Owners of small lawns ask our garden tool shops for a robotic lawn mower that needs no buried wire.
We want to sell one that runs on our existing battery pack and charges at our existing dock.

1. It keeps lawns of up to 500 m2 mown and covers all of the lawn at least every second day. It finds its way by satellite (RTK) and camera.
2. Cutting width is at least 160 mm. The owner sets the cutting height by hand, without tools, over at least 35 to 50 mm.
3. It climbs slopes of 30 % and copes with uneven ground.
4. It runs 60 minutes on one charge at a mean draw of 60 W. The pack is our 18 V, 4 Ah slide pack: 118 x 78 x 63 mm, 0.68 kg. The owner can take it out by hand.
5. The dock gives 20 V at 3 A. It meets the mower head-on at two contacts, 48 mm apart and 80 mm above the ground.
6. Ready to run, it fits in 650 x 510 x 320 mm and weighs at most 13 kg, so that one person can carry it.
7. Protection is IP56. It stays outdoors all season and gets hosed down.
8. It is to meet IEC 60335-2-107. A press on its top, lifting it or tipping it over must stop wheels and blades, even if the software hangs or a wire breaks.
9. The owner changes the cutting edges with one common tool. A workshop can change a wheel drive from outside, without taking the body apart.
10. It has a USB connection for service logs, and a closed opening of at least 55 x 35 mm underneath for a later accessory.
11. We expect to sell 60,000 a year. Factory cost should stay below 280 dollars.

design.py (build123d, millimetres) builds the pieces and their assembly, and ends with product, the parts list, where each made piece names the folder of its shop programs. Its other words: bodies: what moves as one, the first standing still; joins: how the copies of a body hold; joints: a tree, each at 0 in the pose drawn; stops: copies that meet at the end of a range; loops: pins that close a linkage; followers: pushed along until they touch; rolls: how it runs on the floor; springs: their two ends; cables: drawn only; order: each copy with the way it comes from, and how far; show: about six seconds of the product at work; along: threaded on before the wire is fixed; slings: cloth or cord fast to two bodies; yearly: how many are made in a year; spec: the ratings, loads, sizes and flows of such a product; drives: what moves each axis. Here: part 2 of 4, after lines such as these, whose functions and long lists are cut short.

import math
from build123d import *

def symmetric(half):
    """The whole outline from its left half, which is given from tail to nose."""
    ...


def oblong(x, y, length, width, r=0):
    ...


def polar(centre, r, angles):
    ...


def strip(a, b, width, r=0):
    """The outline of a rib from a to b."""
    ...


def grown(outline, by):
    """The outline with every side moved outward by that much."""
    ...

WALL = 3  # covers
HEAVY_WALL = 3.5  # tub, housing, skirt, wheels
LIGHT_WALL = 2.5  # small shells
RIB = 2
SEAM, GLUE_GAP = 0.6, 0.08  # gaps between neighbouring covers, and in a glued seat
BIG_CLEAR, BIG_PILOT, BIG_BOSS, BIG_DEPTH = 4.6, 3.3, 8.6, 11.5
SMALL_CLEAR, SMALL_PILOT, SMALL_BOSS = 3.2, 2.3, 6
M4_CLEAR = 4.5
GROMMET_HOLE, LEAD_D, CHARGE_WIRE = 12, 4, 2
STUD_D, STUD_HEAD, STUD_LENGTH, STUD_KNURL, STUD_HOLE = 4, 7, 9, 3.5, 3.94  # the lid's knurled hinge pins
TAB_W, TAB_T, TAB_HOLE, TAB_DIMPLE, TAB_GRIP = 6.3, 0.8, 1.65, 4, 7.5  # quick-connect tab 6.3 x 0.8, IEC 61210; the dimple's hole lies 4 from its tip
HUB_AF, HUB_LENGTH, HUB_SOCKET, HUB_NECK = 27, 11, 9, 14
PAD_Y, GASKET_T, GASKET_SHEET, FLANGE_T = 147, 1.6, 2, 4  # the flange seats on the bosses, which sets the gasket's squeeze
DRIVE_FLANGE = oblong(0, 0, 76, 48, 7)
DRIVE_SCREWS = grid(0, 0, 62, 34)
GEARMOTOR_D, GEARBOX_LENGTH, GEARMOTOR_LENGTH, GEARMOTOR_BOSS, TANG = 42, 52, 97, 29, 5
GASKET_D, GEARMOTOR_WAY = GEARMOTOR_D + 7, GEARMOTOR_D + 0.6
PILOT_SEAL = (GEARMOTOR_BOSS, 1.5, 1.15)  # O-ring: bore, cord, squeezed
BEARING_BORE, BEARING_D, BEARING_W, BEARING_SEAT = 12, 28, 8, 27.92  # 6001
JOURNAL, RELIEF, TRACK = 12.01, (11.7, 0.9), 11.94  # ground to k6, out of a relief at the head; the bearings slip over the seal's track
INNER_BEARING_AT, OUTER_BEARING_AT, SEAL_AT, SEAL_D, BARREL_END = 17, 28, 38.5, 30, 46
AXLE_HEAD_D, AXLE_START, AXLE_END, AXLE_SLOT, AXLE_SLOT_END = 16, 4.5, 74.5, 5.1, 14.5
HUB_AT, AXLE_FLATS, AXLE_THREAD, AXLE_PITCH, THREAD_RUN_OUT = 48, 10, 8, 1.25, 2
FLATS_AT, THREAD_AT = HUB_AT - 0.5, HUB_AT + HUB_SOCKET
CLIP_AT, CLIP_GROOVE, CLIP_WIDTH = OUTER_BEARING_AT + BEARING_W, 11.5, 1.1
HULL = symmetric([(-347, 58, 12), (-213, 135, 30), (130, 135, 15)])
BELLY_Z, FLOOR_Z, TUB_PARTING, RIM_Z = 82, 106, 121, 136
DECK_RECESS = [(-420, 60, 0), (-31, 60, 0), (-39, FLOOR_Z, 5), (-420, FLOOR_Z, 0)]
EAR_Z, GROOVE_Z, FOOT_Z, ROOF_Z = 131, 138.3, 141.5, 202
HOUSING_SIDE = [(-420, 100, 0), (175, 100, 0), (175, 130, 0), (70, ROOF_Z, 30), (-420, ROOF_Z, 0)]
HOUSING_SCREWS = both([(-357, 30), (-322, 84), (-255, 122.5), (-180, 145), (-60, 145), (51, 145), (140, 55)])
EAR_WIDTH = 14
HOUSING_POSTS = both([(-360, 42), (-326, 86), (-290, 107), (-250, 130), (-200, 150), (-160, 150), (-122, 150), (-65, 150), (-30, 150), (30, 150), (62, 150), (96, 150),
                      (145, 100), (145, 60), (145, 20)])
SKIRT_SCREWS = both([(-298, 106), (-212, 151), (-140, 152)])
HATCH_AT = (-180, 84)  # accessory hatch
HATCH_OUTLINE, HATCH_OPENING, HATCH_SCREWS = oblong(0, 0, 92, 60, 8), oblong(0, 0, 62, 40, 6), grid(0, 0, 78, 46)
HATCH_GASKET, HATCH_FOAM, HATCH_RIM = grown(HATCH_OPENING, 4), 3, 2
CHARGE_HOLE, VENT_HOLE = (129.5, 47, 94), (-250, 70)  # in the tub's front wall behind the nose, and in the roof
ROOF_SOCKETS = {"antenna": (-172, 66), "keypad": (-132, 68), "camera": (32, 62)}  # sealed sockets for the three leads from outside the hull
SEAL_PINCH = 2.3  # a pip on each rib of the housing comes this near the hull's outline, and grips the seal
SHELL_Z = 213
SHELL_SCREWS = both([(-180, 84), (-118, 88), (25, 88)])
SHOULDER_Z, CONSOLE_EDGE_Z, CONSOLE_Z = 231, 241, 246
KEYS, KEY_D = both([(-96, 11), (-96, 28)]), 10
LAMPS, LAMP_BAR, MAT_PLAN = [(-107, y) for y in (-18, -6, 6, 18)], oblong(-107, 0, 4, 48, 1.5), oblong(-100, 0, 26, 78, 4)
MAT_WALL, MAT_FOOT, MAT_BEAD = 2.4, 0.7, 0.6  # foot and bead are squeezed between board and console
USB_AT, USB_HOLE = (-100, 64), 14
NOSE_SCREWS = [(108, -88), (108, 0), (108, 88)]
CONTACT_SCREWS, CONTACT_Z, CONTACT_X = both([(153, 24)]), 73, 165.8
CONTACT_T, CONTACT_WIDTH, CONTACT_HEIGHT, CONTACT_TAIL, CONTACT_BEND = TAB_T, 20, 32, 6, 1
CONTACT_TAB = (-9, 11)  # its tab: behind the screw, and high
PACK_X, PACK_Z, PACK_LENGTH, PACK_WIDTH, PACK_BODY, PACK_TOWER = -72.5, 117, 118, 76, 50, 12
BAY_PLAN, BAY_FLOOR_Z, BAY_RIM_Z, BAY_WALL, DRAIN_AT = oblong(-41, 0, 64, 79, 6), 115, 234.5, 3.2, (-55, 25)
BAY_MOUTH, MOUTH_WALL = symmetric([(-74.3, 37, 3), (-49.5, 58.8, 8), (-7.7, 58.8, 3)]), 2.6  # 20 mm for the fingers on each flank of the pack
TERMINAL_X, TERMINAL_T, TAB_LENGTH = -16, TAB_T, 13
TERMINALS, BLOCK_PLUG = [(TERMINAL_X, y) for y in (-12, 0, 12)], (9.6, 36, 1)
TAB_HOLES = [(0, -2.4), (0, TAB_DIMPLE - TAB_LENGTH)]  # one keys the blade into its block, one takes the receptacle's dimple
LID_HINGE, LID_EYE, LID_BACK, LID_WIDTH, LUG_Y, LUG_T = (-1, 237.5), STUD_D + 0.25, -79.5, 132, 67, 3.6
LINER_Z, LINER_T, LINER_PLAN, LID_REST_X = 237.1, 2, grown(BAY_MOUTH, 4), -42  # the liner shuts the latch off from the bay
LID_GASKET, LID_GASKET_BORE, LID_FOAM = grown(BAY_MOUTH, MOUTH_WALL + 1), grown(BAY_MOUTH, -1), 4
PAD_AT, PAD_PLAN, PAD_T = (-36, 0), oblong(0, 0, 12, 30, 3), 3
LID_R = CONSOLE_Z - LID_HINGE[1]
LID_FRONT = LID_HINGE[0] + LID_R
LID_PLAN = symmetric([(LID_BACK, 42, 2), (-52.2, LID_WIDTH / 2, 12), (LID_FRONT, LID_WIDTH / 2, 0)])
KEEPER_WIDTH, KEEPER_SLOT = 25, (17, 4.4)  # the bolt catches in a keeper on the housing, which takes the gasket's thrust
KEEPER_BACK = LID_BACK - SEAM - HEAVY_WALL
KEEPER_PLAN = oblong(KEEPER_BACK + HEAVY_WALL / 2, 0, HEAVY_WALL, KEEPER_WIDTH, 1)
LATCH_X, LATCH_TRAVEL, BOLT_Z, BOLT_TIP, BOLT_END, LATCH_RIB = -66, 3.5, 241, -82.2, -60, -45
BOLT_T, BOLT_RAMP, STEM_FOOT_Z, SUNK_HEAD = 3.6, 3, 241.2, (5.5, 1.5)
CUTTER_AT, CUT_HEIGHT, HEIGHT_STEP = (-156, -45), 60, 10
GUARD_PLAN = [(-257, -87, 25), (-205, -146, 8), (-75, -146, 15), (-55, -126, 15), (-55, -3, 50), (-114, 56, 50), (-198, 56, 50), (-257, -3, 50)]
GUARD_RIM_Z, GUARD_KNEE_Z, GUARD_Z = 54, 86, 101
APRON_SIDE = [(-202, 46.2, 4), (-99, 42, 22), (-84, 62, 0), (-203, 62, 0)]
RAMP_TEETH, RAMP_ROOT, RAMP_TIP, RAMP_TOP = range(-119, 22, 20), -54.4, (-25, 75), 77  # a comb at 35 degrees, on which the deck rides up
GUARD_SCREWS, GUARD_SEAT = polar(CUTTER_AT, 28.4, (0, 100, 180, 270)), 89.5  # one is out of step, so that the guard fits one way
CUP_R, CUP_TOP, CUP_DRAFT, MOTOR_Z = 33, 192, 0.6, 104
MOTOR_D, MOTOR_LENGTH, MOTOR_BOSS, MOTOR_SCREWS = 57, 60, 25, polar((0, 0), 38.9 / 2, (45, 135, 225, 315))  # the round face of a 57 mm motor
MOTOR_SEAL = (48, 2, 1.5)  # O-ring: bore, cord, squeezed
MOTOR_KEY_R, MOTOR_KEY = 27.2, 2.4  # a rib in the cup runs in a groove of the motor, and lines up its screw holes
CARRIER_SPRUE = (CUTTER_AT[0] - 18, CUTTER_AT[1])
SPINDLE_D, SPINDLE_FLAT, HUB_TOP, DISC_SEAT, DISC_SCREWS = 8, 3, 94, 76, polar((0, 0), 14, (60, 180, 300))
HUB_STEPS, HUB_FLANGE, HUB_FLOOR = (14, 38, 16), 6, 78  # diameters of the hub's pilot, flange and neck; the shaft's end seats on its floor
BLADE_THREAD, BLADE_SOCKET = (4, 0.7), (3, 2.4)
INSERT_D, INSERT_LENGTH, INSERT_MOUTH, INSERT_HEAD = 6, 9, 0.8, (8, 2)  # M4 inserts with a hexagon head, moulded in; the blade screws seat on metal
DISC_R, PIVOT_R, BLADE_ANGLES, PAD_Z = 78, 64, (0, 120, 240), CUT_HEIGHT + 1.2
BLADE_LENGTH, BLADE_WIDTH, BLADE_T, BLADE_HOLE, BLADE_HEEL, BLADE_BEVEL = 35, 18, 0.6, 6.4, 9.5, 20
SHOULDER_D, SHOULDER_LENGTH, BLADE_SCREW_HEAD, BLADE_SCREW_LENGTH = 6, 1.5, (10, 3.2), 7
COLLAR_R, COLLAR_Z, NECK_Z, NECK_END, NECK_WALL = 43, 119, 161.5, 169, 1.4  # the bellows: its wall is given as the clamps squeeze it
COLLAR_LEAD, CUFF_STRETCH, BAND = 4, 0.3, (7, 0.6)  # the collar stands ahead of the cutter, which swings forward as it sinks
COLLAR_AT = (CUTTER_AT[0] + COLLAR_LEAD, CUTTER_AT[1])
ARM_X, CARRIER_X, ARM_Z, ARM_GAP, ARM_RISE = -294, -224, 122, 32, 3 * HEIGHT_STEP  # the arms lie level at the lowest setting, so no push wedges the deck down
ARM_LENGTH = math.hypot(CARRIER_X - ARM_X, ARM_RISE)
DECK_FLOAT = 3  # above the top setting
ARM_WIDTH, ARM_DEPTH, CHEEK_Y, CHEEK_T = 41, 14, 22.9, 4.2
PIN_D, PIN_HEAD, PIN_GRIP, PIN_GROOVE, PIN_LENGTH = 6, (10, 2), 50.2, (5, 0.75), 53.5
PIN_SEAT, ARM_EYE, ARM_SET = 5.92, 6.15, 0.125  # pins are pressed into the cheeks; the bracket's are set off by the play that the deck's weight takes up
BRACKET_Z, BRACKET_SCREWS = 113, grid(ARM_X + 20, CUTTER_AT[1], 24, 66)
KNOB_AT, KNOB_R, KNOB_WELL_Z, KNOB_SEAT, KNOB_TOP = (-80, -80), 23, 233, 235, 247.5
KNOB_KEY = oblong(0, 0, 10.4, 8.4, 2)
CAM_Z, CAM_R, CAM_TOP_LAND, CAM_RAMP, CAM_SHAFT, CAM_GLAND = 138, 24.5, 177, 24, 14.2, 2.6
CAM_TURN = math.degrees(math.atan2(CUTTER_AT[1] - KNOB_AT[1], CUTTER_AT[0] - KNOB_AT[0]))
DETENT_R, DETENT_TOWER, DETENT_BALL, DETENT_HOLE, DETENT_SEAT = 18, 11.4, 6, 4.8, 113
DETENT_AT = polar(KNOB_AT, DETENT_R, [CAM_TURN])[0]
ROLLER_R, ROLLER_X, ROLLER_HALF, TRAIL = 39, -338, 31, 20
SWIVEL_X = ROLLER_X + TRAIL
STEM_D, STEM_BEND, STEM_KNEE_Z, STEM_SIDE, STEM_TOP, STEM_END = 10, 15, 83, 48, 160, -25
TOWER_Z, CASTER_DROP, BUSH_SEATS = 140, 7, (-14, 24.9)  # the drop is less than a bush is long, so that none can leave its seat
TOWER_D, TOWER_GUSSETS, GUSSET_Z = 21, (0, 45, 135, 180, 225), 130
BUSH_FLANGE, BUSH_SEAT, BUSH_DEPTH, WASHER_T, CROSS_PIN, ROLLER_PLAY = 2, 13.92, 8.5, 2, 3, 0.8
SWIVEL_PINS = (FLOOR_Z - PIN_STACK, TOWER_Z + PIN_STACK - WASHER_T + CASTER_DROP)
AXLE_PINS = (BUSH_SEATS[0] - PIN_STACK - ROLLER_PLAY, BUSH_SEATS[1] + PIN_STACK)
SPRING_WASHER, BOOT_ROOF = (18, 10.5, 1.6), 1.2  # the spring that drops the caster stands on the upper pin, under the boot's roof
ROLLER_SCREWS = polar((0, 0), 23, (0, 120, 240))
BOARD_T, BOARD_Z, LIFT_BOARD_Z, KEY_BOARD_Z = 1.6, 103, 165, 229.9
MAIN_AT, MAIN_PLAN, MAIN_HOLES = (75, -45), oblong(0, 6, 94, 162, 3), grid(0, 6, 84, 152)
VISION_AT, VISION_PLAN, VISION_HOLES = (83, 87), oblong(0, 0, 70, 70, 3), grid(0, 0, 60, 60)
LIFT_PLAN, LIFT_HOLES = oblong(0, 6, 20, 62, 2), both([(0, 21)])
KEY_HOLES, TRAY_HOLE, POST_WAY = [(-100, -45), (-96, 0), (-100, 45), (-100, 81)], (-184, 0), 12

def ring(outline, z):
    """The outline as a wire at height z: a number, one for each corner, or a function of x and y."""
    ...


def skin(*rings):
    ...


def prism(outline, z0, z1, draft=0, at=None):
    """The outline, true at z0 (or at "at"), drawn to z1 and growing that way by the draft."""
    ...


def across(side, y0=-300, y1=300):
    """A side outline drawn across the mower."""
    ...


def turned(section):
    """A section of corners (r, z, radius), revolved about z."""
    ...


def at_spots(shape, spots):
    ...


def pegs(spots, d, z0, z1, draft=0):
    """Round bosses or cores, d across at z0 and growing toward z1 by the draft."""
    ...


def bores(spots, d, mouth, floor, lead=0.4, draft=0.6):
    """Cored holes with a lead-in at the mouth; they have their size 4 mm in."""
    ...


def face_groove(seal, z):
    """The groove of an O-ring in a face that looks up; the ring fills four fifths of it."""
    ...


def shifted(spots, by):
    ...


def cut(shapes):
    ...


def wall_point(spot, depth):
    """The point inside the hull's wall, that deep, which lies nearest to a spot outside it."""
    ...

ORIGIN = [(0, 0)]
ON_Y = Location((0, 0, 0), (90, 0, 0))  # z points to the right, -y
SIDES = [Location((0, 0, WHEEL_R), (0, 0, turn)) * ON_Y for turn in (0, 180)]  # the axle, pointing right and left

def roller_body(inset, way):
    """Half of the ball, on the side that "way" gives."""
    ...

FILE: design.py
def make_roller_hub():
    inner, outer = BUSH_SEATS
    step = ROLLER_R - HEAVY_WALL / 2
    with BuildPart() as half:
        add(roller_body(0, 1))
        cut(roller_body(HEAVY_WALL, 1).cut(*pegs(ORIGIN, 29, outer - 3, ROLLER_HALF, 2), *pegs(ROLLER_SCREWS, 10.6, -1, ROLLER_HALF, 1)))
        add(pegs(ORIGIN, 19, inner, outer - 2, 1))
        cut(pegs(ORIGIN, 23, outer, ROLLER_HALF + 1, 2) + pegs(ROLLER_SCREWS, 6.6, LIGHT_WALL, ROLLER_HALF + 1, 1) + pegs(ROLLER_SCREWS, SMALL_CLEAR, -1, 4))
        cut(bores(ORIGIN, BUSH_SEAT, outer, outer - BUSH_DEPTH) + bores(ORIGIN, BUSH_SEAT, inner, inner + BUSH_DEPTH) + pegs(ORIGIN, STEM_D + 2.4, outer - 8, inner + 8, 1))
        cut(turned([(30, 0), (step + 0.1, 0), (step, 2.7), (30, 2.7)]))
    return half.part


def make_roller_cap():
    step = ROLLER_R - HEAVY_WALL / 2
    with BuildPart() as half:
        add(roller_body(0, -1))
        cut(roller_body(HEAVY_WALL, -1))
        add(turned([(ROLLER_R - HEAVY_WALL, 0), (step - 0.05, 0), (step - 0.15, 2.5), (ROLLER_R - HEAVY_WALL + 0.1, 2.5)]))
        add([boss & roller_body(HEAVY_WALL / 2, -1) for boss in pegs(ROLLER_SCREWS, SMALL_BOSS, 0, -ROLLER_HALF, 1)])
        cut(bores(ROLLER_SCREWS, SMALL_PILOT, 0, -25.4))
    return half.part


# ------------------------------------------------- chassis, mostly
def tub_body(inset):
    if inset:
        plan = prism(grown(HULL, -inset), BELLY_Z + inset, RIM_Z + 1, 1, at=TUB_PARTING)
    else:
        plan = skin(ring(grown(HULL, -0.7), BELLY_Z), ring(HULL, TUB_PARTING), ring(grown(HULL, -0.15), RIM_Z))
    body = plan.cut(across(grown(DECK_RECESS, inset))).solid()
    floor = [e for e in body.edges() if e.bounding_box().max.Z < FLOOR_Z + inset + 0.01 and e.bounding_box().size.Z < 0.01]
    return body.fillet(5 - inset, [e for e in floor if e.center().Z < BELLY_Z + inset + 1 and abs(e.center().Y) < 1 and e.center().X < 0])


def gearmotor_way():
    return pegs(ORIGIN, GEARMOTOR_WAY, 129, PAD_Y + 1, 1)


def drive_pads(mode):
    """The gearmotor seats on the tub's two sides: their bosses, or their holes."""
    if mode == Mode.ADD:
        seat = pegs(ORIGIN, GASKET_D, PAD_Y - GASKET_T, 133, 1) + pegs(DRIVE_SCREWS, BIG_BOSS, PAD_Y, 133, 1)
        seat += [prism(strip((0.6 * u, 0.6 * v), (u, v), LIGHT_WALL), PAD_Y - GASKET_T, 133, 1) for u, v in DRIVE_SCREWS]
    else:
        seat = gearmotor_way() + bores(DRIVE_SCREWS, BIG_PILOT, PAD_Y, PAD_Y - 12)
    return [feature.moved(side) for side in SIDES for feature in seat]


def caster_tower():
    """With a fillet at its root, gussets all round, and a web to each post of the lift board."""
    floor, r = FLOOR_Z + HEAVY_WALL, TOWER_D / 2
    tower = [turned([(0, TOWER_Z), (r, TOWER_Z), (r + 0.5, floor, 2), (r + 4, floor), (r + 4, floor - 1), (0, floor - 1)])]
    gusset = across([(r - 2, floor - 1, 0), (r + 16, floor - 1, 0), (r + 16, floor + 3, 0), (r + 2, GUSSET_Z, 0), (r - 2, GUSSET_Z, 0)]) & prism(oblong(0, 0, 60, RIB), GUSSET_Z, floor - 1, 0.6)
    tower += [gusset.solid().rotate(Axis.Z, turn) for turn in TOWER_GUSSETS] + [prism(strip(*LIFT_HOLES, RIB), GUSSET_Z, floor - 1, 0.6)]
    return [feature.moved(Location((SWIVEL_X, 0, 0))) for feature in tower]


def charge_way(reach=140):
    _, y, z = CHARGE_HOLE
    return Solid.make_cylinder(GROMMET_HOLE / 2, reach - 125, Plane((125, y, z), z_dir=(1, 0, 0)))


def make_tub():
    floor, belly = FLOOR_Z + HEAVY_WALL, BELLY_Z + HEAVY_WALL
    boards = shifted(MAIN_HOLES, MAIN_AT) + shifted(VISION_HOLES, VISION_AT)
    lift, hatch = shifted(LIFT_HOLES, (SWIVEL_X, 0)), shifted(HATCH_SCREWS, HATCH_AT)
    with BuildPart() as tub:
        add(tub_body(0))
        outside = pegs(HOUSING_SCREWS, BIG_BOSS + 0.4, TUB_PARTING, EAR_Z, -1) + pegs(HOUSING_SCREWS, BIG_BOSS + 0.4, TUB_PARTING, EAR_Z - BIG_DEPTH - 2.5, -1)
        outside += [prism(strip(spot, wall_point(spot, 1.5), 2.6), TUB_PARTING, EAR_Z - 0.5, -1) for spot in HOUSING_SCREWS]
        for spot in SKIRT_SCREWS:  # channel brackets for the skirt
            root = Vector(*wall_point(spot, 2))
            out = (Vector(*spot) - root).normalized()
            ends = [tuple(p)[:2] for p in (root, Vector(*spot) + out * 6, root - out, Vector(*spot) + out * 8)]
            outside.append(prism(strip(*ends[:2], 16), TUB_PARTING, 112, -1) - prism(strip(*ends[2:], 11), TUB_PARTING - WALL, 111, 1))
        add(outside + drive_pads(Mode.ADD))
        cut(tub_body(HEAVY_WALL))
        inside = pegs([COLLAR_AT], 2 * COLLAR_R, COLLAR_Z, floor - 1, 0.5) + caster_tower()
        inside += pegs([KNOB_AT], 18, CAM_Z, floor - 1, 1) + pegs([KNOB_AT], 12.7, CAM_Z + 8, CAM_Z - 1, 0.5) + pegs([DETENT_AT], DETENT_TOWER, CAM_Z - 0.4, floor - 1, 0.5)
        inside.append(prism(strip(*polar(DETENT_AT, 15, (CAM_TURN - 90, CAM_TURN + 90)), RIB), CAM_Z - 7, floor - 1, 0.6))  # braces the tower, which is the knob's end stop
        inside += pegs(BRACKET_SCREWS, BIG_BOSS, BRACKET_Z, floor - 1, 1) + pegs(BRACKET_SCREWS, BIG_BOSS - 0.6, BRACKET_Z - BIG_DEPTH - 2, FLOOR_Z + 1, 1)
        inside += pegs(hatch, BIG_BOSS, FLOOR_Z + BIG_DEPTH + 2, floor - 1, 1)
        inside += pegs(lift, 10, LIFT_BOARD_Z - 10, floor - 1, 1) + pegs(lift, SMALL_BOSS, LIFT_BOARD_Z, LIFT_BOARD_Z - 11, 1)
        inside += pegs(boards, SMALL_BOSS, BOARD_Z, belly - 1, 1) + pegs(NOSE_SCREWS, BIG_BOSS, BELLY_Z + BIG_DEPTH + 2, belly - 1, 1)
        ribs = [((-300, 0), (-240, 0)), ((-240, -117), (-240, -76)), ((-240, -14), (-240, 117)), ((-240, 20), (-78, 20)), ((-120, 20), (-120, 133)), ((-80, 20), (-80, 133)), ((-280, 0), (-280, 94)),
                ((-175, -99), (-175, -133)), ((-130, -99), (-130, -133)), ((-240, -100), (-45, -100)), ((-120, 76), (-45, 76)), ((-308, 48), (-240, 48))]
        inside += [prism(strip(a, b, RIB), floor + 10, floor - 1, 1) for a, b in ribs]
        inside += [prism(strip((x, -132), (x, 132), RIB), belly + 9, belly - 1, 1) for x in (24, 68)]
        inside += [prism(strip((-33, y), (126.5, y), RIB), belly + 3, belly - 1, 1) for y in (-65, 70)]
        add(inside)
        cut(drive_pads(Mode.SUBTRACT))
        cut(pegs([COLLAR_AT], 2 * COLLAR_R - 6, COLLAR_Z + 1, FLOOR_Z - 1, 1) + [prism(shifted(HATCH_OPENING, HATCH_AT), floor + 1, FLOOR_Z - 1, 1)])
        swivel = [(SWIVEL_X, 0)]
        cut(bores(swivel, BUSH_SEAT, FLOOR_Z, FLOOR_Z + BUSH_DEPTH, draft=0) + bores(swivel, BUSH_SEAT, TOWER_Z, TOWER_Z - BUSH_DEPTH, draft=0) + pegs(swivel, STEM_D + 2.8, TOWER_Z - 8, FLOOR_Z + 8, 1))
        cut(pegs([KNOB_AT], 12, CAM_Z - 3, FLOOR_Z - 1, 1) + pegs([KNOB_AT], 7.4, CAM_Z + 5.5, CAM_Z - 4, 1) + pegs(lift, 5.4, LIFT_BOARD_Z - 12.5, FLOOR_Z - 1, 1))
        cut(pegs([DETENT_AT], DETENT_BALL + 0.1, DETENT_SEAT, CAM_Z, 0.5) + pegs([DETENT_AT], 5, DETENT_SEAT - 3, FLOOR_Z - 1, 1))
        cut(bores(HOUSING_SCREWS, BIG_PILOT, EAR_Z, EAR_Z - BIG_DEPTH) + bores(BRACKET_SCREWS, BIG_PILOT, BRACKET_Z, BRACKET_Z - BIG_DEPTH + 0.5))
        cut(bores(hatch, BIG_PILOT, FLOOR_Z, FLOOR_Z + BIG_DEPTH) + bores(NOSE_SCREWS, BIG_PILOT, BELLY_Z, BELLY_Z + BIG_DEPTH))
        cut(bores(boards, SMALL_PILOT, BOARD_Z, belly + 1) + bores(lift, SMALL_PILOT, LIFT_BOARD_Z, LIFT_BOARD_Z - 9.5))
        cut(pegs(SKIRT_SCREWS, BIG_CLEAR, TUB_PARTING - 4, TUB_PARTING + 1))
        cut([charge_way(), *pegs([DRAIN_AT], GROMMET_HOLE, FLOOR_Z - 1, floor), *pegs([DRAIN_AT], 20, FLOOR_Z + WALL, floor + 0.1)])
    return tub.part


def housing_body(inset):
    low = GROOVE_Z + 1 - 10 * bool(inset)
    return prism(grown(HULL, -inset), ROOF_Z + 5, low, 1.5, at=FOOT_Z) & across(grown(HOUSING_SIDE, -inset))


def beyond(spot, by):
    """The point that much further from the hull than a spot outside it."""
    return tuple(Vector(*spot) + (Vector(*spot) - Vector(*wall_point(spot, 2))).normalized() * by)[:2]


def pad_notches():
    notch = [(-42, EAR_Z, 0), (42, EAR_Z, 0), (41, RIM_Z - 0.5, 0), (-41, RIM_Z - 0.5, 0)]
    return [across(notch, side * 134, side * 145) for side in (1, -1)]


def keeper_slot():
    """The bolt's way through its keeper. The gasket presses the bolt against its top; it widens toward the tail."""
    width, height = KEEPER_SLOT
    slot = oblong(0, BOLT_Z + BOLT_T / 2 - height / 2, width, height, 1)
    return prism(slot, LID_BACK, KEEPER_BACK - 6, 0.6, at=LID_BACK - SEAM).moved(Location(Plane.YZ))


def make_housing():
    under, deck = ROOF_Z - HEAVY_WALL, SHELL_Z - WALL
    hinge_x, hinge_z = LID_HINGE
    with BuildPart() as housing:
        add(housing_body(0))
        cut(housing_body(HEAVY_WALL))
        add(prism(grown(HULL, WALL), EAR_Z, FOOT_Z, -1) - prism(grown(HULL, 0.3 - HEAVY_WALL), FOOT_Z + 1, EAR_Z - 1, 1))  # foot and drip edge
        add([prism(strip(wall_point(spot, 2), beyond(spot, EAR_WIDTH / 2), EAR_WIDTH, 3), EAR_Z, EAR_Z + WALL) for spot in HOUSING_SCREWS])
        posts = [prism(strip(wall_point(spot, 2), wall_point(spot, 10), 1.6), RIM_Z - 3, ROOF_Z, 0.5) for spot in HOUSING_POSTS]  # stiffen the wall and centre it in the tub
        add(Compound(posts) & housing_body(HEAVY_WALL / 2))
        cut(prism(grown(HULL, 0.4), GROOVE_Z, EAR_Z - 1, 1) - prism(grown(HULL, -HEAVY_WALL - 0.4), GROOVE_Z + 1, EAR_Z - 2, -1))  # seat for the tub's rim and the seal, between the drip edge and the ribs
        add([prism(strip(wall_point(spot, SEAL_PINCH), wall_point(spot, 5), 1.5), RIM_Z + 0.3, GROOVE_Z + 0.5) for spot in HOUSING_POSTS])
        cut(pad_notches())
        add(prism(grown(BAY_PLAN, BAY_WALL), BAY_FLOOR_Z - WALL, ROOF_Z - 1, 0.6, at=PACK_Z))
        add(prism(grown(BAY_MOUTH, MOUTH_WALL), BAY_RIM_Z, ROOF_Z - 1, 0.5) - prism(BAY_MOUTH, BAY_RIM_Z + 1, ROOF_Z - 2, -0.5, at=BAY_RIM_Z))  # the lid's gasket lies on its rim
        web = strip((KEEPER_BACK + 1, 0), (BAY_MOUTH[0][0] - 1, 0), RIB)  # ties the keeper to the bay's wall, below the gasket
        add([prism(KEEPER_PLAN, CONSOLE_Z, ROOF_Z - 1, 0.5), prism(web, BAY_RIM_Z - 3, ROOF_Z - 1, 0.5)])
        cut(keeper_slot())
        add(pegs(SHELL_SCREWS, BIG_BOSS, deck, ROOF_Z - 1, 1) + pegs(SHELL_SCREWS, BIG_BOSS - 1, deck - BIG_DEPTH - 2, under + 1, 1))
        add(pegs([KNOB_AT], 21.4, deck - 0.3, ROOF_Z - 1, 1))
        for side in (1, -1):  # hinge lugs of the lid
            lug = across([(hinge_x - 20, ROOF_Z - 1, 0), (hinge_x + 5, ROOF_Z - 1, 0), (hinge_x + 4.5, hinge_z + 4.5, 2), (hinge_x - 4.5, hinge_z + 4.5, 2)])
            add(lug & prism(oblong(hinge_x, side * (LUG_Y + LUG_T / 2), 60, LUG_T), hinge_z + 5, ROOF_Z - 2, 0.5))
            wall_y, rest_y = side * (BAY_MOUTH[-2][1] + MOUTH_WALL / 2), side * (LID_WIDTH / 2 - 1.4)
            add([prism(strip((hinge_x, side * (LUG_Y + 1)), (hinge_x - 8, wall_y), RIB), hinge_z - 12, ROOF_Z - 1, 0.5),
                 prism(strip((hinge_x - 14.5, side * (LUG_Y + 1)), (hinge_x - 14.5, wall_y), RIB), ROOF_Z + 8, ROOF_Z - 1, 0.5)])
            rest = prism(strip((LID_REST_X, rest_y + side * 1.2), (LID_REST_X, wall_y), 1.5), hinge_z, ROOF_Z - 1, 0.5)  # the shut lid rests here, which sets the gasket's squeeze
            add(rest - prism(grown(LINER_PLAN, 0.4), BAY_RIM_Z - 2, hinge_z + 1, 1))
        ribs = [((-110, -131), (-110, -100)), ((-100, 30), (-100, 131)), ((-150, 24), (-150, 131)), ((-200, -2), (-200, 131)), ((-270, -98), (-270, 98)), ((10, -131), (10, 131)),
                ((-344, -2), (-145, -2)), ((-270, 52), (10, 52)), ((-264, -102), (-110, -102)), ((-200, -131), (-200, -102)), ((-45, -131), (-45, -42)), ((-45, -52), (10, -52))]
        add([prism(strip(a, b, RIB), under - 9, under + 1, 1) for a, b in ribs])
        add(prism(oblong(CUTTER_AT[0], CUTTER_AT[1] - 8, 2 * CUP_R + 14, RIB), CUP_TOP + DECK_FLOAT, under + 1, 1))  # the deck's upper stop
        cut(prism(BAY_PLAN, BAY_FLOOR_Z, ROOF_Z + 1, 0.6, at=PACK_Z))
        add([prism(oblong(-47, side * 33, 34, RIB), PACK_Z, BAY_FLOOR_Z - 1, 1) for side in (1, -1)])  # hold the pack off the floor
        spout = turned([(0, FLOOR_Z - 4), (3.4, FLOOR_Z - 4), (4.25, FLOOR_Z - 1), (4.35, BAY_FLOOR_Z - 1), (0, BAY_FLOOR_Z - 1)])
        add(at_spots(spout, [DRAIN_AT]))  # what gets in while the lid is open drains through the tub
        cut(pegs([DRAIN_AT], 4.6, FLOOR_Z - 4, BAY_FLOOR_Z + 1, 0.6))
        for side in (1, -1):  # slide rails of the pack
            rail = [(-7.5, 25.2), (-18.9, 25.2), (-18.9, 20.8), (-21.9, 20.8), (-21.9, 28.2), (-7.5, 28.2)]
            add(prism([(x, side * y, 0) for x, y in rail], BAY_FLOOR_Z - 1, PACK_Z + 60, -0.5, at=PACK_Z))
        cut(prism(grown(oblong(TERMINAL_X, 0, *BLOCK_PLUG), GLUE_GAP), BAY_FLOOR_Z - 4, BAY_FLOOR_Z + 1))
        cut(bores(SHELL_SCREWS, BIG_PILOT, deck, deck - BIG_DEPTH) + pegs(HOUSING_SCREWS, BIG_CLEAR, EAR_Z - 1, EAR_Z + 4))
        cut(pegs([KNOB_AT], CAM_SHAFT + 0.25, deck - CAM_GLAND, under - 1, 0.6) + bores([KNOB_AT], CAM_SHAFT + 3.1, deck - 0.3, deck - CAM_GLAND, 0.3, 0))
        cut(at_spots(turned([(0, under), (CAM_SHAFT / 2 + 1, under), (CAM_SHAFT / 2, under + 1.5), (0, under + 1.5)]), [KNOB_AT]))  # leads the cam's shaft in
        holes = [*ROOF_SOCKETS.values(), VENT_HOLE]
        cut(pegs(holes, GROMMET_HOLE, under - 1, ROOF_Z + 1) + pegs(holes, 21, ROOF_Z - WALL, under - 1))
        cut(lid_pin_cores(STUD_HOLE, LUG_Y - 1, LUG_Y + 6))
    return housing.part


def cross_cores(spots, d, y0, y1, middle=0):
    """Holes along y at spots (x, z), from y0 to y1 on both sides of the middle."""
    return [[Solid.make_cylinder(d / 2, y1 - y0, Plane((x, middle + side * y0, z), z_dir=(0, side, 0))) for x, z in spots] for side in (1, -1)]


def lid_pin_cores(d, y0, y1):
    return [pin for side in cross_cores([LID_HINGE], d, y0, y1) for pin in side]


def make_hatch():
    """The face toward the gasket lies on z = 0."""
    with BuildPart() as hatch:
        add(prism(HATCH_OUTLINE, 0, -WALL, -2))
        add(prism(grown(HATCH_OPENING, -0.5), 0, 6, -2) - prism(grown(HATCH_OPENING, -2.5), 0, 7, 2))  # spigot
        add([prism(HATCH_OUTLINE, 0, HATCH_RIM, -2) - prism(grown(HATCH_OUTLINE, -2.5), 0, 7, 2), *pegs(HATCH_SCREWS, 10.6, 0, HATCH_RIM, -2)])  # set the gasket's squeeze
        cut(pegs(HATCH_SCREWS, BIG_CLEAR, -4, 3, 0.6))
    return hatch.part


def make_hatch_gasket():
    with BuildPart() as gasket:
        add(prism(HATCH_GASKET, 0, HATCH_FOAM))
        cut(prism(HATCH_OPENING, 0, HATCH_FOAM))
    return gasket.part


# ------------------------------------------------------ drive units
def make_drive_gasket():
    with BuildPart() as gasket:
        with BuildSketch():
            Circle(GASKET_D / 2)
            Circle(GEARMOTOR_WAY / 2, mode=Mode.SUBTRACT)
        extrude(amount=GASKET_SHEET)
    return gasket.part


def make_axle_housing(stock=0):
    """One seat takes both bearings, from the flange. As moulded it has that much stock at its mouth, and more at its shoulder."""
    pilot, recess = GEARMOTOR_BOSS / 2, PILOT_SEAL[2]
    seat, mouth, heel = (BEARING_SEAT / 2 - k * stock for k in (0, 1, 1.8))
    with BuildPart() as housing:
        add(prism(DRIVE_FLANGE, 0, FLANGE_T, -2))
        add(pegs(ORIGIN, 35, BARREL_END, 1, 0.7))
        for turn in (0, 180):
            gusset = [(15, 1, 0), (36, 1, 0), (36, 6, 0), (17, 36, 0), (15, 36, 0)]
            add((across(gusset) & prism(oblong(0, 0, 90, 2.8), 0, 40, -0.6)).rotate(Axis.Z, turn))
        cut(turned([(0, 0), (pilot + 2.05, 0), (pilot + 2, recess), (pilot + 0.4, recess), (pilot + 0.1, recess + 0.3), (seat + 0.35, INNER_BEARING_AT - 0.6), (mouth, INNER_BEARING_AT + stock),
                    (heel, CLIP_AT), (seat - 2, CLIP_AT), (seat - 2, SEAL_AT),
                    (SEAL_D / 2 - 0.17, SEAL_AT), (SEAL_D / 2 - 0.1, BARREL_END - 0.6), (SEAL_D / 2 + 0.5, BARREL_END), (0, BARREL_END)]))
        cut(pegs(DRIVE_SCREWS, BIG_CLEAR, -1, FLANGE_T + 1))
    return housing.part


def axle_section(stock=0):
    """Without its two grooves; as turned, journal and track have that much stock a side."""
    head, journal, track, thread = AXLE_HEAD_D / 2, JOURNAL / 2 + stock, TRACK / 2 + stock, AXLE_THREAD / 2
    return [(0, AXLE_START), (head - 0.5, AXLE_START), (head, AXLE_START + 0.5), (head, INNER_BEARING_AT), (journal, INNER_BEARING_AT), (journal, CLIP_AT + 0.3), (track, CLIP_AT + 0.8),
            (track, THREAD_AT - 0.4 - stock), (TRACK / 2 - 0.4, THREAD_AT), (thread, THREAD_AT), (thread, AXLE_END - 0.8), (thread - 0.8, AXLE_END), (0, AXLE_END)]


def make_axle():
    with BuildPart() as axle:
        with BuildSketch(Plane.XZ):
            Polygon(*axle_section(), align=None)
            for (d, width), z in ((RELIEF, INNER_BEARING_AT), ((CLIP_GROOVE, CLIP_WIDTH), CLIP_AT)):
                with Locations((d / 2, z)):
                    Rectangle(1, width, align=Align.MIN, mode=Mode.SUBTRACT)
        revolve(axis=Axis.Z)
        with BuildSketch(Plane.XY.offset(FLATS_AT)):  # flats for the hub
            with Locations((0, AXLE_FLATS / 2 + 2), (0, -AXLE_FLATS / 2 - 2)):
                Rectangle(20, 4)
        extrude(amount=HUB_LENGTH, mode=Mode.SUBTRACT)
        with BuildSketch(Plane.XY.offset(AXLE_SLOT_END)):  # slot for the gearbox's tang
            Rectangle(20, AXLE_SLOT)
        extrude(amount=-AXLE_SLOT_END, mode=Mode.SUBTRACT)
    return axle.part


def flatted_bore(r, flats):
    """A bore with flats at these places along x."""
    with BuildSketch(mode=Mode.PRIVATE) as bore:
        Circle(r)
        with Locations(*((x + math.copysign(r / 2, x), 0) for x in flats)):
            Rectangle(r, 2 * r, mode=Mode.SUBTRACT)
    return bore.sketch


def lead_in(bore, z, way):
    """A pressed chamfer that ends in a land, so that the punch has no feather edge."""
    mouth = Face(bore.wire().offset_2d(0.7, Kind.INTERSECTION))
    return [skin(mouth.outer_wire().moved(Location((0, 0, z))), bore.wire().offset_2d(0.2, Kind.INTERSECTION).moved(Location((0, 0, z + way * 0.5))))]


def wheel_hub_bore():
    return flatted_bore(BEARING_BORE / 2, [way * (AXLE_FLATS / 2 + 0.04) for way in (1, -1)]).rotate(Axis.Z, 90)


def wheel_hub_outline():
    return [(x, y, 1.5) for x, y in polar((0, 0), HUB_AF / math.sqrt(3), range(0, 360, 60))]


def make_wheel_hub():
    """Its floor seats on the axle's shoulder. The nut nips the wheel's web by 0.1, and then bears on the neck."""
    with BuildPart() as hub:
        add([prism(wheel_hub_outline(), 0, HUB_LENGTH), *pegs(ORIGIN, HUB_NECK, HUB_LENGTH, HUB_LENGTH + HEAVY_WALL - 0.1)])
        extrude(wheel_hub_bore(), amount=HUB_SOCKET, mode=Mode.SUBTRACT)
        cut(lead_in(wheel_hub_bore(), 0, 1) + pegs(ORIGIN, AXLE_THREAD + 0.3, 0, 2 * HUB_LENGTH))
    return hub.part


# ------------------------------------------------------ cutter deck
def guard_body(inset):
    low = 38 - inset
    return skin(ring(grown(GUARD_PLAN, 0.6 - inset), low), ring(grown(GUARD_PLAN, -1.1 - inset), GUARD_KNEE_Z - 0.4 * inset),
                ring(grown(GUARD_PLAN, -7 - 0.7 * inset), GUARD_Z - inset))


def guard_underside():
    """All below the guard's rim and its comb, less the side apron and the rear skid."""
    skid = [(-237, 47, 2), (-222, 45.5, 3), (-219, 60, 0), (-238, 60, 0)]
    below = [(-360, -20, 0), (40, -20, 0), (40, RAMP_TIP[1], 0), (*RAMP_TIP, 0), (RAMP_ROOT, GUARD_RIM_Z, 0), (-360, GUARD_RIM_Z, 0)]
    return across(below, -250, 160).cut(across(APRON_SIDE, -160, -138), across(skid, -135, -95))


def make_guard():
    under, well = GUARD_Z - WALL, 2 * CUP_R + 1
    with BuildPart() as guard:
        add(guard_body(0))
        tooth = across([(-95, GUARD_RIM_Z, 0), (RAMP_TIP[0], GUARD_RIM_Z, 0), (RAMP_TIP[0] - 0.3, RAMP_TOP, 1), (-95, RAMP_TOP, 0)])
        add([tooth & prism(oblong(-60, y, 90, 2.2), RAMP_TOP, GUARD_RIM_Z, 0.8) for y in RAMP_TEETH])
        cut([guard_body(WALL), guard_underside()])
        add(pegs([CUTTER_AT], well + 2 * WALL, GUARD_SEAT - WALL, under + 1, 2))  # a well for the carrier's bosses
        add([prism(strip(*polar(CUTTER_AT, 35, [turn]), *polar(CUTTER_AT, 88, [turn]), 1.8), under - 8, under + 1, 1) for turn in range(0, 360, 30)])
        cut(pegs([CUTTER_AT], well, GUARD_SEAT, GUARD_Z + 1, 2))
        cut(pegs([CUTTER_AT], 22, GUARD_SEAT - 4, GUARD_Z) + pegs(GUARD_SCREWS, BIG_CLEAR, GUARD_SEAT - 4, GUARD_Z))
    return guard.part


def cup_radius(z):
    return CUP_R + (z - GUARD_Z) * math.tan(math.radians(CUP_DRAFT))


def cable_notch():
    x, y = CUTTER_AT
    return across([(x - 6, 176, 3), (x + 6, 176, 3), (x + 7, CUP_TOP, 0), (x - 7, CUP_TOP, 0)], y + 24, y + 42)


CARRIER_PINS = [(CARRIER_X, ARM_Z + ARM_RISE), (CARRIER_X, ARM_Z + ARM_RISE + ARM_GAP)]
ARM_PIVOTS = [(ARM_X, ARM_Z), (ARM_X, ARM_Z + ARM_GAP)]

BRACKET_PINS = [(x + way * ARM_SET, z) for (x, z), way in zip(ARM_PIVOTS, (-1, 1))]


def make_carrier():
    x, y = CUTTER_AT
    low = CARRIER_PINS[0][1] - 8
    with BuildPart() as carrier:
        add(pegs([CUTTER_AT], 2 * CUP_R, GUARD_Z, CUP_TOP, CUP_DRAFT))
        add(pegs([CUTTER_AT], 2 * (cup_radius(NECK_END) + NECK_WALL), NECK_END, CUP_TOP, CUP_DRAFT))  # stops the bellows' neck
        cheek = across([(CARRIER_X - 7.5, low, 6), (CARRIER_X + 11, low, 3), (CARRIER_X + 12, 175, 3), (x - 15, 175, 0), (x - 15, CUP_TOP, 0), (CARRIER_X - 8.5, CUP_TOP, 0)])
        add([cheek & prism(oblong(x, y + side * CHEEK_Y, 200, CHEEK_T), CUP_TOP, low - 1, -0.5) for side in (1, -1)])
        add(prism(oblong(CARRIER_X + 9.6, y, WALL, 2 * CHEEK_Y), CUP_TOP, low + 4, -0.5))
        reach = math.dist(CUTTER_AT, KNOB_AT) - CAM_R + 6  # finger that rests on the cam
        finger = prism([(-2.2, CUP_TOP, 0), (-1.9, CAM_TOP_LAND, 1.8), (1.9, CAM_TOP_LAND, 1.8), (2.2, CUP_TOP, 0)], CUP_R - 2, reach + 1).moved(Location(Plane.YZ))
        finger &= prism(oblong(0, 0, 2 * reach, 20), CUP_TOP, 170, -2)
        add(finger.moved(Location((x, y, 0), (0, 0, CAM_TURN + 180))))
        cut(pegs([CUTTER_AT], 2 * (CUP_R - 3.4), MOTOR_Z, CUP_TOP + 1, CUP_DRAFT) + pegs([CUTTER_AT], 2 * (cup_radius(NECK_END) - 2), NECK_END + WALL, CUP_TOP + 1, CUP_DRAFT))
        add(prism(oblong(x - MOTOR_KEY_R - 2, y, 4, MOTOR_KEY), MOTOR_Z - 1, MOTOR_Z + MOTOR_LENGTH, -0.5))
        add(pegs(GUARD_SCREWS, BIG_BOSS - 0.6, GUARD_SEAT, GUARD_Z + 1, 1) + pegs([CARRIER_SPRUE], 5, GUARD_SEAT, GUARD_Z + 1, 1))
        cut(bores(GUARD_SCREWS, BIG_PILOT, GUARD_SEAT, GUARD_SEAT + BIG_DEPTH))
        cut(bores([CUTTER_AT], MOTOR_BOSS + 0.1, MOTOR_Z, GUARD_Z - 1, draft=0) + pegs(shifted(MOTOR_SCREWS, CUTTER_AT), M4_CLEAR, GUARD_Z - 1, MOTOR_Z + 1))
        cut([face_groove(MOTOR_SEAL, MOTOR_Z).moved(Location((x, y, 0))), cable_notch(), *sum(cross_cores(CARRIER_PINS, PIN_SEAT, 18, 30, y), [])])
    return carrier.part


def make_arm_bracket():
    y, top = CUTTER_AT[1], BRACKET_PINS[1][1] + 8
    with BuildPart() as bracket:
        base = [(ARM_X - 13, 26, 2), (ARM_X + 3, 39, 4), (ARM_X + 39, 39, 5), (ARM_X + 39, CHEEK_Y - 2.2, 0), (ARM_X - 6, CHEEK_Y - 2.2, 0)]
        add(prism(shifted(symmetric(base), (0, y)), BRACKET_Z, BRACKET_Z + WALL, -1))
        cheek = across([(ARM_X - 12.4, BRACKET_Z + 1, 0), (ARM_X + 36, BRACKET_Z + 1, 0), (ARM_X + 7, top, 5), (ARM_X - 11.4, top, 0)])
        add([cheek & prism(oblong(ARM_X, y + side * CHEEK_Y, 200, CHEEK_T), BRACKET_Z, top + 1, -0.5) for side in (1, -1)])
        add(prism(oblong(ARM_X - 10, y, WALL, 2 * CHEEK_Y), BRACKET_Z + 1, top - 3, -0.5))
        cut(pegs(BRACKET_SCREWS, BIG_CLEAR, BRACKET_Z - 1, BRACKET_Z + 4) + sum(cross_cores(BRACKET_PINS, PIN_SEAT, 18, 30, y), []))
    return bracket.part


def make_arm():
    """An H section along x, with its eyes at x = 0 and x = ARM_LENGTH."""
    with BuildPart() as arm:
        with BuildSketch(Plane.XZ):
            with Locations((ARM_LENGTH / 2, 0)):
                SlotCenterToCenter(ARM_LENGTH, ARM_DEPTH)
        extrude(amount=ARM_WIDTH / 2, both=True)
        between = lambda x, length: oblong(x, 0, length, ARM_WIDTH - 8)
        for way in (1, -1):
            cut(prism(between(ARM_LENGTH / 2, 2 * ARM_LENGTH), 0, way * ARM_DEPTH, 1))
        add(prism(oblong(ARM_LENGTH / 2, 0, ARM_LENGTH - 12, ARM_WIDTH - 4), -WALL / 2, WALL / 2))
        cut(sum(cross_cores([(0, 0), (ARM_LENGTH, 0)], ARM_EYE, 10, 30), []))
    return arm.part


def pin_section():
    r, (head, high), (groove, width) = PIN_D / 2, PIN_HEAD, PIN_GROOVE
    return [(0, high), (head / 2 - 0.4, high), (head / 2, high - 0.4), (head / 2, 0), (r, 0), (r, -PIN_GRIP), (groove / 2, -PIN_GRIP), (groove / 2, -PIN_GRIP - width),
            (r, -PIN_GRIP - width), (r, 0.6 - PIN_LENGTH), (r - 0.6, -PIN_LENGTH), (0, -PIN_LENGTH)]


def make_arm_pin():
    with BuildPart() as pin:
        with BuildSketch(Plane.XZ):
            Polygon(*pin_section(), align=None)
        revolve(axis=Axis.Z)
    return pin.part


def bellows_bore():
    """The inside of the bellows, from the tub's collar up to the carrier: how far ahead of the cutter, radius, height."""
    collar, neck, pitch = COLLAR_R - CUFF_STRETCH, cup_radius(NECK_END) - CUFF_STRETCH, (NECK_Z - COLLAR_Z - 1) / 6
    folds = [(COLLAR_LEAD * (1 - k / 6), r, COLLAR_Z + 1 + k * pitch) for k, r in enumerate((49, 41, 48, 39, 46), 1)]
    return [(COLLAR_LEAD, collar + 0.1, FLOOR_Z + HEAVY_WALL + 1), (COLLAR_LEAD, collar, COLLAR_Z + 1), *folds, (0, neck, NECK_Z), (0, neck - 0.06, NECK_END)]


def hoops(sections):
    return skin(*(Wire.make_circle(r, Plane((x, 0, z))) for x, r, z in sections))


def make_bellows():
    bore, walls = bellows_bore(), (1.8, 1.8, *[1.55] * 5, 1.8, 1.8)  # thin folds, which the deck's weight presses flat
    with BuildPart() as bellows:
        add(hoops([(x, r + wall, z) for (x, r, z), wall in zip(bore, walls)]))
        cut(hoops(bore))
    return bellows.part


def cutter_hub_bore():
    return flatted_bore(SPINDLE_D / 2 + 0.04, [SPINDLE_FLAT + 0.04])


def make_cutter_hub():
    (pilot, flange, neck), back = (d / 2 for d in HUB_STEPS), DISC_SEAT + HUB_FLANGE
    with BuildPart() as hub:
        add(turned([(0, DISC_SEAT - WALL), (pilot, DISC_SEAT - WALL), (pilot, DISC_SEAT), (flange, DISC_SEAT), (flange, back), (neck, back, 1), (neck, HUB_TOP), (0, HUB_TOP)]))
        extrude(cutter_hub_bore().moved(Location((0, 0, HUB_FLOOR))), amount=HUB_TOP - HUB_FLOOR, mode=Mode.SUBTRACT)
        cut(lead_in(cutter_hub_bore(), HUB_TOP, -1) + pegs(ORIGIN, M4_CLEAR, 0, HUB_TOP) + pegs(DISC_SCREWS, 4, DISC_SEAT - 1, back + 1))
    return hub.part


INSERT_PLACES = [Location((0, 0, 0), (0, 0, turn)) * Location((PIVOT_R, 0, PAD_Z)) for turn in BLADE_ANGLES]  # in the disc


def insert_blank():
    """Its mouth lies on z = 0."""
    flats, high = INSERT_HEAD
    head = [(*corner, 0) for corner in polar((0, 0), flats / math.sqrt(3), range(0, 360, 60))]
    return prism(head, INSERT_LENGTH - high, INSERT_LENGTH).fuse(*pegs(ORIGIN, INSERT_D, 0, INSERT_LENGTH - 1)).clean()


def make_disc():
    rim, pivots = PAD_Z + 1, polar((0, 0), PIVOT_R, BLADE_ANGLES)
    with BuildPart() as disc:
        add(turned([(0, DISC_SEAT), (24, DISC_SEAT, 6), (47, rim + WALL, 6), (DISC_R - 2.7, rim + WALL, 1), (DISC_R - 2.4, rim + 7), (DISC_R - 0.2, rim + 7), (DISC_R, rim),
                    (46.2, rim, 9), (23.2, DISC_SEAT - WALL, 3), (0, DISC_SEAT - WALL)]))
        add(pegs(pivots, 2 * INSERT_D + 1, PAD_Z + INSERT_LENGTH, rim + 1, 1) + pegs(pivots, 2 * INSERT_D - 0.4, PAD_Z, rim + 1, 10))
        cut([place * insert_blank() for place in INSERT_PLACES])
        cut(pegs(ORIGIN, HUB_STEPS[0] + 0.2, 60, 80) + pegs(DISC_SCREWS, M4_CLEAR, 60, 80))
    return disc.part


def make_blade():
    """Hangs on the origin and points along x; both long edges are ground."""
    run = BLADE_T / math.tan(math.radians(BLADE_BEVEL))
    with BuildPart() as blade:
        with BuildSketch():
            with Locations((BLADE_LENGTH / 2 - BLADE_HEEL, 0)):
                Rectangle(BLADE_LENGTH, BLADE_WIDTH)
            Circle(BLADE_HOLE / 2, mode=Mode.SUBTRACT)
        extrude(amount=BLADE_T)
        with BuildSketch(Plane.YZ):
            for side in (1, -1):
                Polygon(*[(side * BLADE_WIDTH / 2, 0), (side * BLADE_WIDTH / 2, BLADE_T), (side * (BLADE_WIDTH / 2 - run), BLADE_T)][::side], align=None)
        extrude(amount=BLADE_LENGTH, both=True, mode=Mode.SUBTRACT)
    return blade.part


def blade_screw_section():
    """The shoulder's seat lies on z = 0."""
    (head, high), r = BLADE_SCREW_HEAD, BLADE_THREAD[0] / 2
    top = SHOULDER_LENGTH + high
    return [(0, top), (head / 2 - 0.8, top), (head / 2, top - 0.8), (head / 2, SHOULDER_LENGTH), (SHOULDER_D / 2, SHOULDER_LENGTH), (SHOULDER_D / 2, 0),
            (r, 0), (r, 0.4 - BLADE_SCREW_LENGTH), (r - 0.4, -BLADE_SCREW_LENGTH), (0, -BLADE_SCREW_LENGTH)]


def make_blade_screw():
    # The thread carries a locking patch, which isn't drawn or applied here
    section, (flats, depth) = blade_screw_section(), BLADE_SOCKET
    with BuildPart() as screw:
        add(turned(section))
        with BuildSketch(Plane.XY.offset(section[0][1])):
            RegularPolygon(flats / 2, 6, major_radius=False)
        extrude(amount=-depth, mode=Mode.SUBTRACT)
    return screw.part


def make_cam():
    """Four level lands, a quarter turn and 10 mm apart; +x points at the carrier's finger at the top setting."""
    base, roof = CAM_Z + WALL, ROOF_Z - HEAVY_WALL
    with BuildPart() as cam:
        track = pegs(ORIGIN, 2 * CAM_R, CAM_Z, CAM_TOP_LAND + 1, -0.7)[0] - pegs(ORIGIN, 2 * CAM_R - 7.8, base, CAM_TOP_LAND + 2, 0.7)[0]
        add(track)
        for k in range(4):
            land = CAM_TOP_LAND - k * HEIGHT_STEP
            if k < 3:
                ramp = [(-40, land - HEIGHT_STEP), (-CAM_RAMP / 2, land - HEIGHT_STEP), (CAM_RAMP / 2, land), (40, land)]
            else:
                ramp = [(-40, CAM_TOP_LAND), (-8, CAM_TOP_LAND), (-7, land), (40, land)]
            above = prism([(u, z, 0) for u, z in (*ramp, (40, 200), (-40, 200))], 0, 40).moved(Location(Plane.YZ))
            cut((above & prism([(0, 0, 0), (35, -35, 0), (35, 35, 0)], 100, 200)).rotate(Axis.Z, -45 - 90 * k))
        add(turned([(0, CAM_Z + 1), (9.6, CAM_Z + 1), (9, roof - 0.3), (CAM_SHAFT / 2 + 0.09, roof - 0.3), (CAM_SHAFT / 2 - 0.13, KNOB_SEAT - 13), (0, KNOB_SEAT - 13)]))
        add(prism(KNOB_KEY, KNOB_SEAT, KNOB_SEAT - 14, 0.5))  # keys the knob
        stop = (DETENT_R - 0.5, DETENT_TOWER / 2 + 1.35)
        add([prism(outline, CAM_Z + 1, CAM_Z - 5, -0.5) for outline in (oblong(*stop, 8, 2.6), oblong(*stop[::-1], 2.6, 8), strip(stop, stop[::-1], 2.6))])  # end stops and their strut
        cut(turned([(0, CAM_Z), (6.9, CAM_Z), (6.6, CAM_Z + 0.4), (5.8, roof - 3.3), (4.2, roof - 3.3), (3.9, KNOB_SEAT - 15.5), (0, KNOB_SEAT - 15.5)]))
        cut(bores(ORIGIN, SMALL_PILOT, KNOB_SEAT, KNOB_SEAT - 12.5) + pegs(polar((0, 0), DETENT_R, range(0, 360, 90)), DETENT_HOLE, CAM_Z - 1, base + 1))
    return cam.part


def make_knob():
    face, foot = KNOB_TOP - 7, KNOB_WELL_Z + 1
    grip = [(-21, -5.5, 3), (15, -5.5, 4), (22, 0, 1), (15, 5.5, 4), (-21, 5.5, 3)]  # its tip points at the ticks
    with BuildPart() as knob:
        add(turned([(0, foot), (KNOB_R, foot), (KNOB_R - 0.3, face, 1), (0, face)]))
        add(prism(grip, face - 1, KNOB_TOP, -3))
        fillet(knob.edges().group_by(Axis.Z)[-1], 0.6)
        cut(pegs(ORIGIN, 2 * KNOB_R - 5.4, face - LIGHT_WALL, foot - 1, 2))
        cut([prism(oblong(x, 0, 8, 5.4, 1.5), KNOB_TOP - LIGHT_WALL, foot, 1) for x in (-13.6, 13.2)])
        add(pegs(ORIGIN, 15.6, KNOB_SEAT - 10, face - 2, 1))
        cut(prism(grown(KNOB_KEY, 0.1), KNOB_SEAT, KNOB_SEAT - 11, 0.6))
        cut([prism(oblong(0, 0, 12.6, 6.4, 3), KNOB_SEAT + LIGHT_WALL, KNOB_TOP + 1, 1), *pegs(ORIGIN, SMALL_CLEAR, KNOB_SEAT - 1, KNOB_TOP)])
    return knob.part


# ----------------------------------------------------------- caster
STEM_PATH = [(0, 0, STEM_TOP), (0, 0, STEM_KNEE_Z), (0, STEM_SIDE, STEM_KNEE_Z), (-TRAIL, STEM_SIDE, ROLLER_R), (-TRAIL, STEM_END, ROLLER_R)]
STEM_LEG = (Vector(STEM_PATH[3]) - Vector(STEM_PATH[2])).normalized()
# The lower pin lies across the trail, in the neutral plane of the bending that a kerb gives
CROSS_PINS = [*(Plane((0, 0, z), z_dir=way) for z, way in zip(SWIVEL_PINS, ((0, 1, 0), (1, 0, 0)))), *(Plane((-TRAIL, y, ROLLER_R), z_dir=STEM_LEG.cross(Vector(0, 1, 0))) for y in AXLE_PINS)]


def make_stem():
    corners = [Vector(p) for p in STEM_PATH]
    edges, start = [], corners[0]
    for before, corner, after in zip(corners, corners[1:], corners[2:]):
        a, b = (before - corner).normalized() * STEM_BEND, (after - corner).normalized() * STEM_BEND
        edges += [Edge.make_line(start, corner + a), Edge.make_tangent_arc(corner + a, -a, corner + b)]
        start = corner + b
    with BuildPart() as stem:
        with BuildSketch(Plane.XY.offset(STEM_TOP)):
            Circle(STEM_D / 2)
        sweep(path=Wire([*edges, Edge.make_line(start, corners[-1])]))
        chamfer([e for e in stem.edges().filter_by(GeomType.CIRCLE) if min((e.arc_center - end).length for end in (corners[0], corners[-1])) < 0.01], 0.5)
        with Locations(*CROSS_PINS):
            Cylinder(CROSS_PIN / 2, STEM_D + 1, mode=Mode.SUBTRACT)
    return stem.part


def make_caster_boot():
    """Closes the tower against water; the lift board holds it down, and senses the magnet through its roof."""
    r, foot, roof = TOWER_D / 2, TOWER_Z - 7.5, LIFT_BOARD_Z - BOOT_ROOF
    with BuildPart() as boot:
        add(turned([(0, LIFT_BOARD_Z), (r + 1.2, LIFT_BOARD_Z, 1.5), (r + 1.8, foot), (r + 0.3, foot), (r - 0.2, foot + 1), (r - 0.6, roof, 0.6), (0, roof)]))
    return boot.part


# ----------------------------------------------- lid, keys, contacts
def make_lid():
    x, z = LID_HINGE
    under, half, liner = CONSOLE_Z - WALL, LID_WIDTH / 2, LINER_Z + LINER_T
    side = lambda inset, back, low: [(back, low, 0), (x + LID_R - inset, low, 0), (x + LID_R - inset, CONSOLE_Z - inset, LID_R - inset - 0.01), (back, CONSOLE_Z - inset, 0)]
    plan = [(u + (u == LID_FRONT) * 10, v, r) for u, v, r in LID_PLAN]
    with BuildPart() as lid:
        add(across(side(0, LID_BACK - 1, z)) & prism(plan, z, CONSOLE_Z + 1, -1))
        cut(across(side(WALL, LID_BACK - 1, z - 1)) & prism(grown(plan, -WALL), z - 1, CONSOLE_Z, -1, at=z))
        cut(lid_back_way())
        add([across(oblong(x, z, 10, 10, 4.9)) & prism(oblong(x, way * (half - WALL / 2), 20, WALL), z, z - 6, -1) for way in (1, -1)])  # knuckles
        ribs = [oblong(-69, way * 8.3, 18, 1.8) for way in (1, -1)] + [oblong(LATCH_RIB + 1, 0, RIB, 10)]  # guide the bolt, and seat its spring
        ribs += [oblong(-76, way * 24, 1.8, 26) for way in (1, -1)] + [oblong(u, 0, 1.8, LID_WIDTH - WALL) for u in (-36, -8)]  # stiffen the lid
        add([prism(rib, liner, under + 1, 1) for rib in ribs])  # the liner is welded to them all
        cut(prism(oblong(LATCH_X + LATCH_TRAVEL / 2, 0, 8 + LATCH_TRAVEL, 6.8, 1), under - 1, CONSOLE_Z + 1))
        cut(lid_pin_cores(LID_EYE, half - 5, half + 1))
    return lid.part


def lid_back_way():
    """The lid has no skirt at the back: the bolt comes out there, and so does rain from the latch's slot."""
    z = LID_HINGE[1]
    return prism(oblong(LID_BACK, 0, 10, 80), z, CONSOLE_Z - WALL, -2)


def make_lid_liner():
    """A closed plate under the latch; two ridges locate it on a rib of the lid."""
    with BuildPart() as liner:
        add(prism(LINER_PLAN, LINER_Z, LINER_Z + LINER_T, -1))
        add([prism(oblong(-36 + way * 1.8, 0, 1.4, 100), LINER_Z + 1, LINER_Z + LINER_T + 1.5, -1) for way in (1, -1)])
    return liner.part


def make_lid_gasket():
    with BuildPart() as gasket:
        add(prism(LID_GASKET, 0, LID_FOAM))
        cut(prism(LID_GASKET_BORE, 0, LID_FOAM))
    return gasket.part


def make_latch_button():
    with BuildPart() as button:
        add(prism(oblong(LATCH_X + 1, 0, 22, 30, 5), CONSOLE_Z, CONSOLE_Z + 1.8, -2))
        add(prism(oblong(LATCH_X, 0, 7, 24, 2), CONSOLE_Z + 1, CONSOLE_Z + 3, -20))  # finger ridge
        add(prism(oblong(LATCH_X, 0, 8, 6.4, 1), CONSOLE_Z, STEM_FOOT_Z, -1))
        cut(bores([(LATCH_X, 0)], SMALL_PILOT, STEM_FOOT_Z, CONSOLE_Z + 1.8, 0.3))
    return button.part


def make_latch_bolt():
    """Its 45 degree ramp is longer than it reaches into the keeper, so that the lid pushes shut."""
    top, low = BOLT_Z + BOLT_T / 2, BOLT_Z - BOLT_T / 2
    with BuildPart() as bolt:
        add(across([(BOLT_TIP, top, 0), (BOLT_TIP, low + BOLT_RAMP, 0), (BOLT_TIP + BOLT_RAMP, low, 0), (BOLT_END, low, 0), (BOLT_END, top, 0)], -7, 7))
        add(Solid.make_cylinder(1.2, LATCH_RIB - BOLT_END - LATCH_TRAVEL - 0.5, Plane((BOLT_END, 0, BOLT_Z), z_dir=(1, 0, 0))))  # spring peg
        head, deep = SUNK_HEAD
        screw = turned([(0, low), (head / 2 + 0.1, low), (head / 2 + 0.05, low + 0.25), (SMALL_CLEAR / 2, low + deep - 0.05), (SMALL_CLEAR / 2, top), (0, top)])
        cut([prism(oblong(LATCH_X, 0, 8.1, 6.5, 1), STEM_FOOT_Z, top + 1), *at_spots(screw, [(LATCH_X, 0)])])
    return bolt.part


def make_lid_pad():
    with BuildPart() as pad:
        add(prism(PAD_PLAN, 0, PAD_T))
    return pad.part


def make_keypad():
    under, board = CONSOLE_Z - WALL, KEY_BOARD_Z + BOARD_T
    with BuildPart() as mat:
        add(prism(MAT_PLAN, board - MAT_FOOT, under + MAT_BEAD, -1))
        cut([prism(grown(MAT_PLAN, -MAT_WALL), board - 1, under - 1.2, -1), prism(grown(MAT_PLAN, -MAT_WALL), under, under + 1)])
        add(pegs(KEYS, KEY_D, under - 0.5, CONSOLE_Z + 1.5, -2) + pegs(KEYS, 4, board + 5.6, under - 0.5, 3))
        add(prism(LAMP_BAR, under - 0.5, CONSOLE_Z, -1))
        cut(pegs(KEY_HOLES[1:2], SMALL_BOSS - 0.2, under - 2, under + 1))  # tight round the boss
    return mat.part


def make_usb_plug():
    """The flange's underside lies on z = 0."""
    r = USB_HOLE / 2
    with BuildPart() as plug:
        add(turned([(0, 1.5), (9.5, 1.5, 0.6), (9.5, 0), (r + 0.3, 0), (r + 0.3, -WALL), (r + 0.7, -WALL - 0.2), (r - 0.5, -4.5), (5, -4.5), (4.8, -0.5), (0, -0.5)]))
        add(prism(oblong(9.5, 0, 9, 7, 2), 0, 1.4))  # lifting tab
    return plug.part


def make_contact():
    """The face on the nose's boss lies on z = 0, the screw on the origin. The current leaves by a tab, not through the screw."""
    front, (back, high) = CONTACT_X - CONTACT_SCREWS[0][0], CONTACT_TAB
    t, r = CONTACT_T, CONTACT_BEND
    with BuildPart() as contact:
        add(across([(-CONTACT_TAIL, 0, 0), (front, 0, r), (front, CONTACT_HEIGHT, 0), (front + t, CONTACT_HEIGHT, 0), (front + t, -t, r + t), (-CONTACT_TAIL, -t, 0)],
                   -CONTACT_WIDTH / 2, CONTACT_WIDTH / 2))
        add(across([(0, 0, 0), (back, 0, r), (back, high, 0), (back - t, high, 0), (back - t, -t, r + t), (0, -t, 0)], -TAB_W / 2, TAB_W / 2))
        cut([*pegs(ORIGIN, BIG_CLEAR, -2, 1), Solid.make_cylinder(TAB_HOLE / 2, 3, Plane((back + 1, 0, high - TAB_DIMPLE), z_dir=(-1, 0, 0)))])
    return contact.part


def terminal_outline():
    """Blade, shoulder and quick-connect tab of a battery terminal; the block's face lies on y = 0."""
    half = [(TAB_W / 2, -TAB_LENGTH, 1), (TAB_W / 2, -1, 0), (4.6, -1, 0.6), (4.6, 14, 2)]
    return [*half, *((-u, v, r) for u, v, r in half[::-1])]


def make_terminal():
    with BuildPart() as terminal:
        add(prism(terminal_outline(), 0, TERMINAL_T))
        cut(pegs(TAB_HOLES, TAB_HOLE, -1, 2))
    return terminal.part


BLOCK_AT, BLOCK_HEAD = Location((TERMINAL_X, 0, PACK_Z)), PACK_Z - BAY_FLOOR_Z
TERMINAL_PLACES = [Location((0, y + TERMINAL_T / 2, 0)) * ON_Y for _, y in TERMINALS]  # in the block
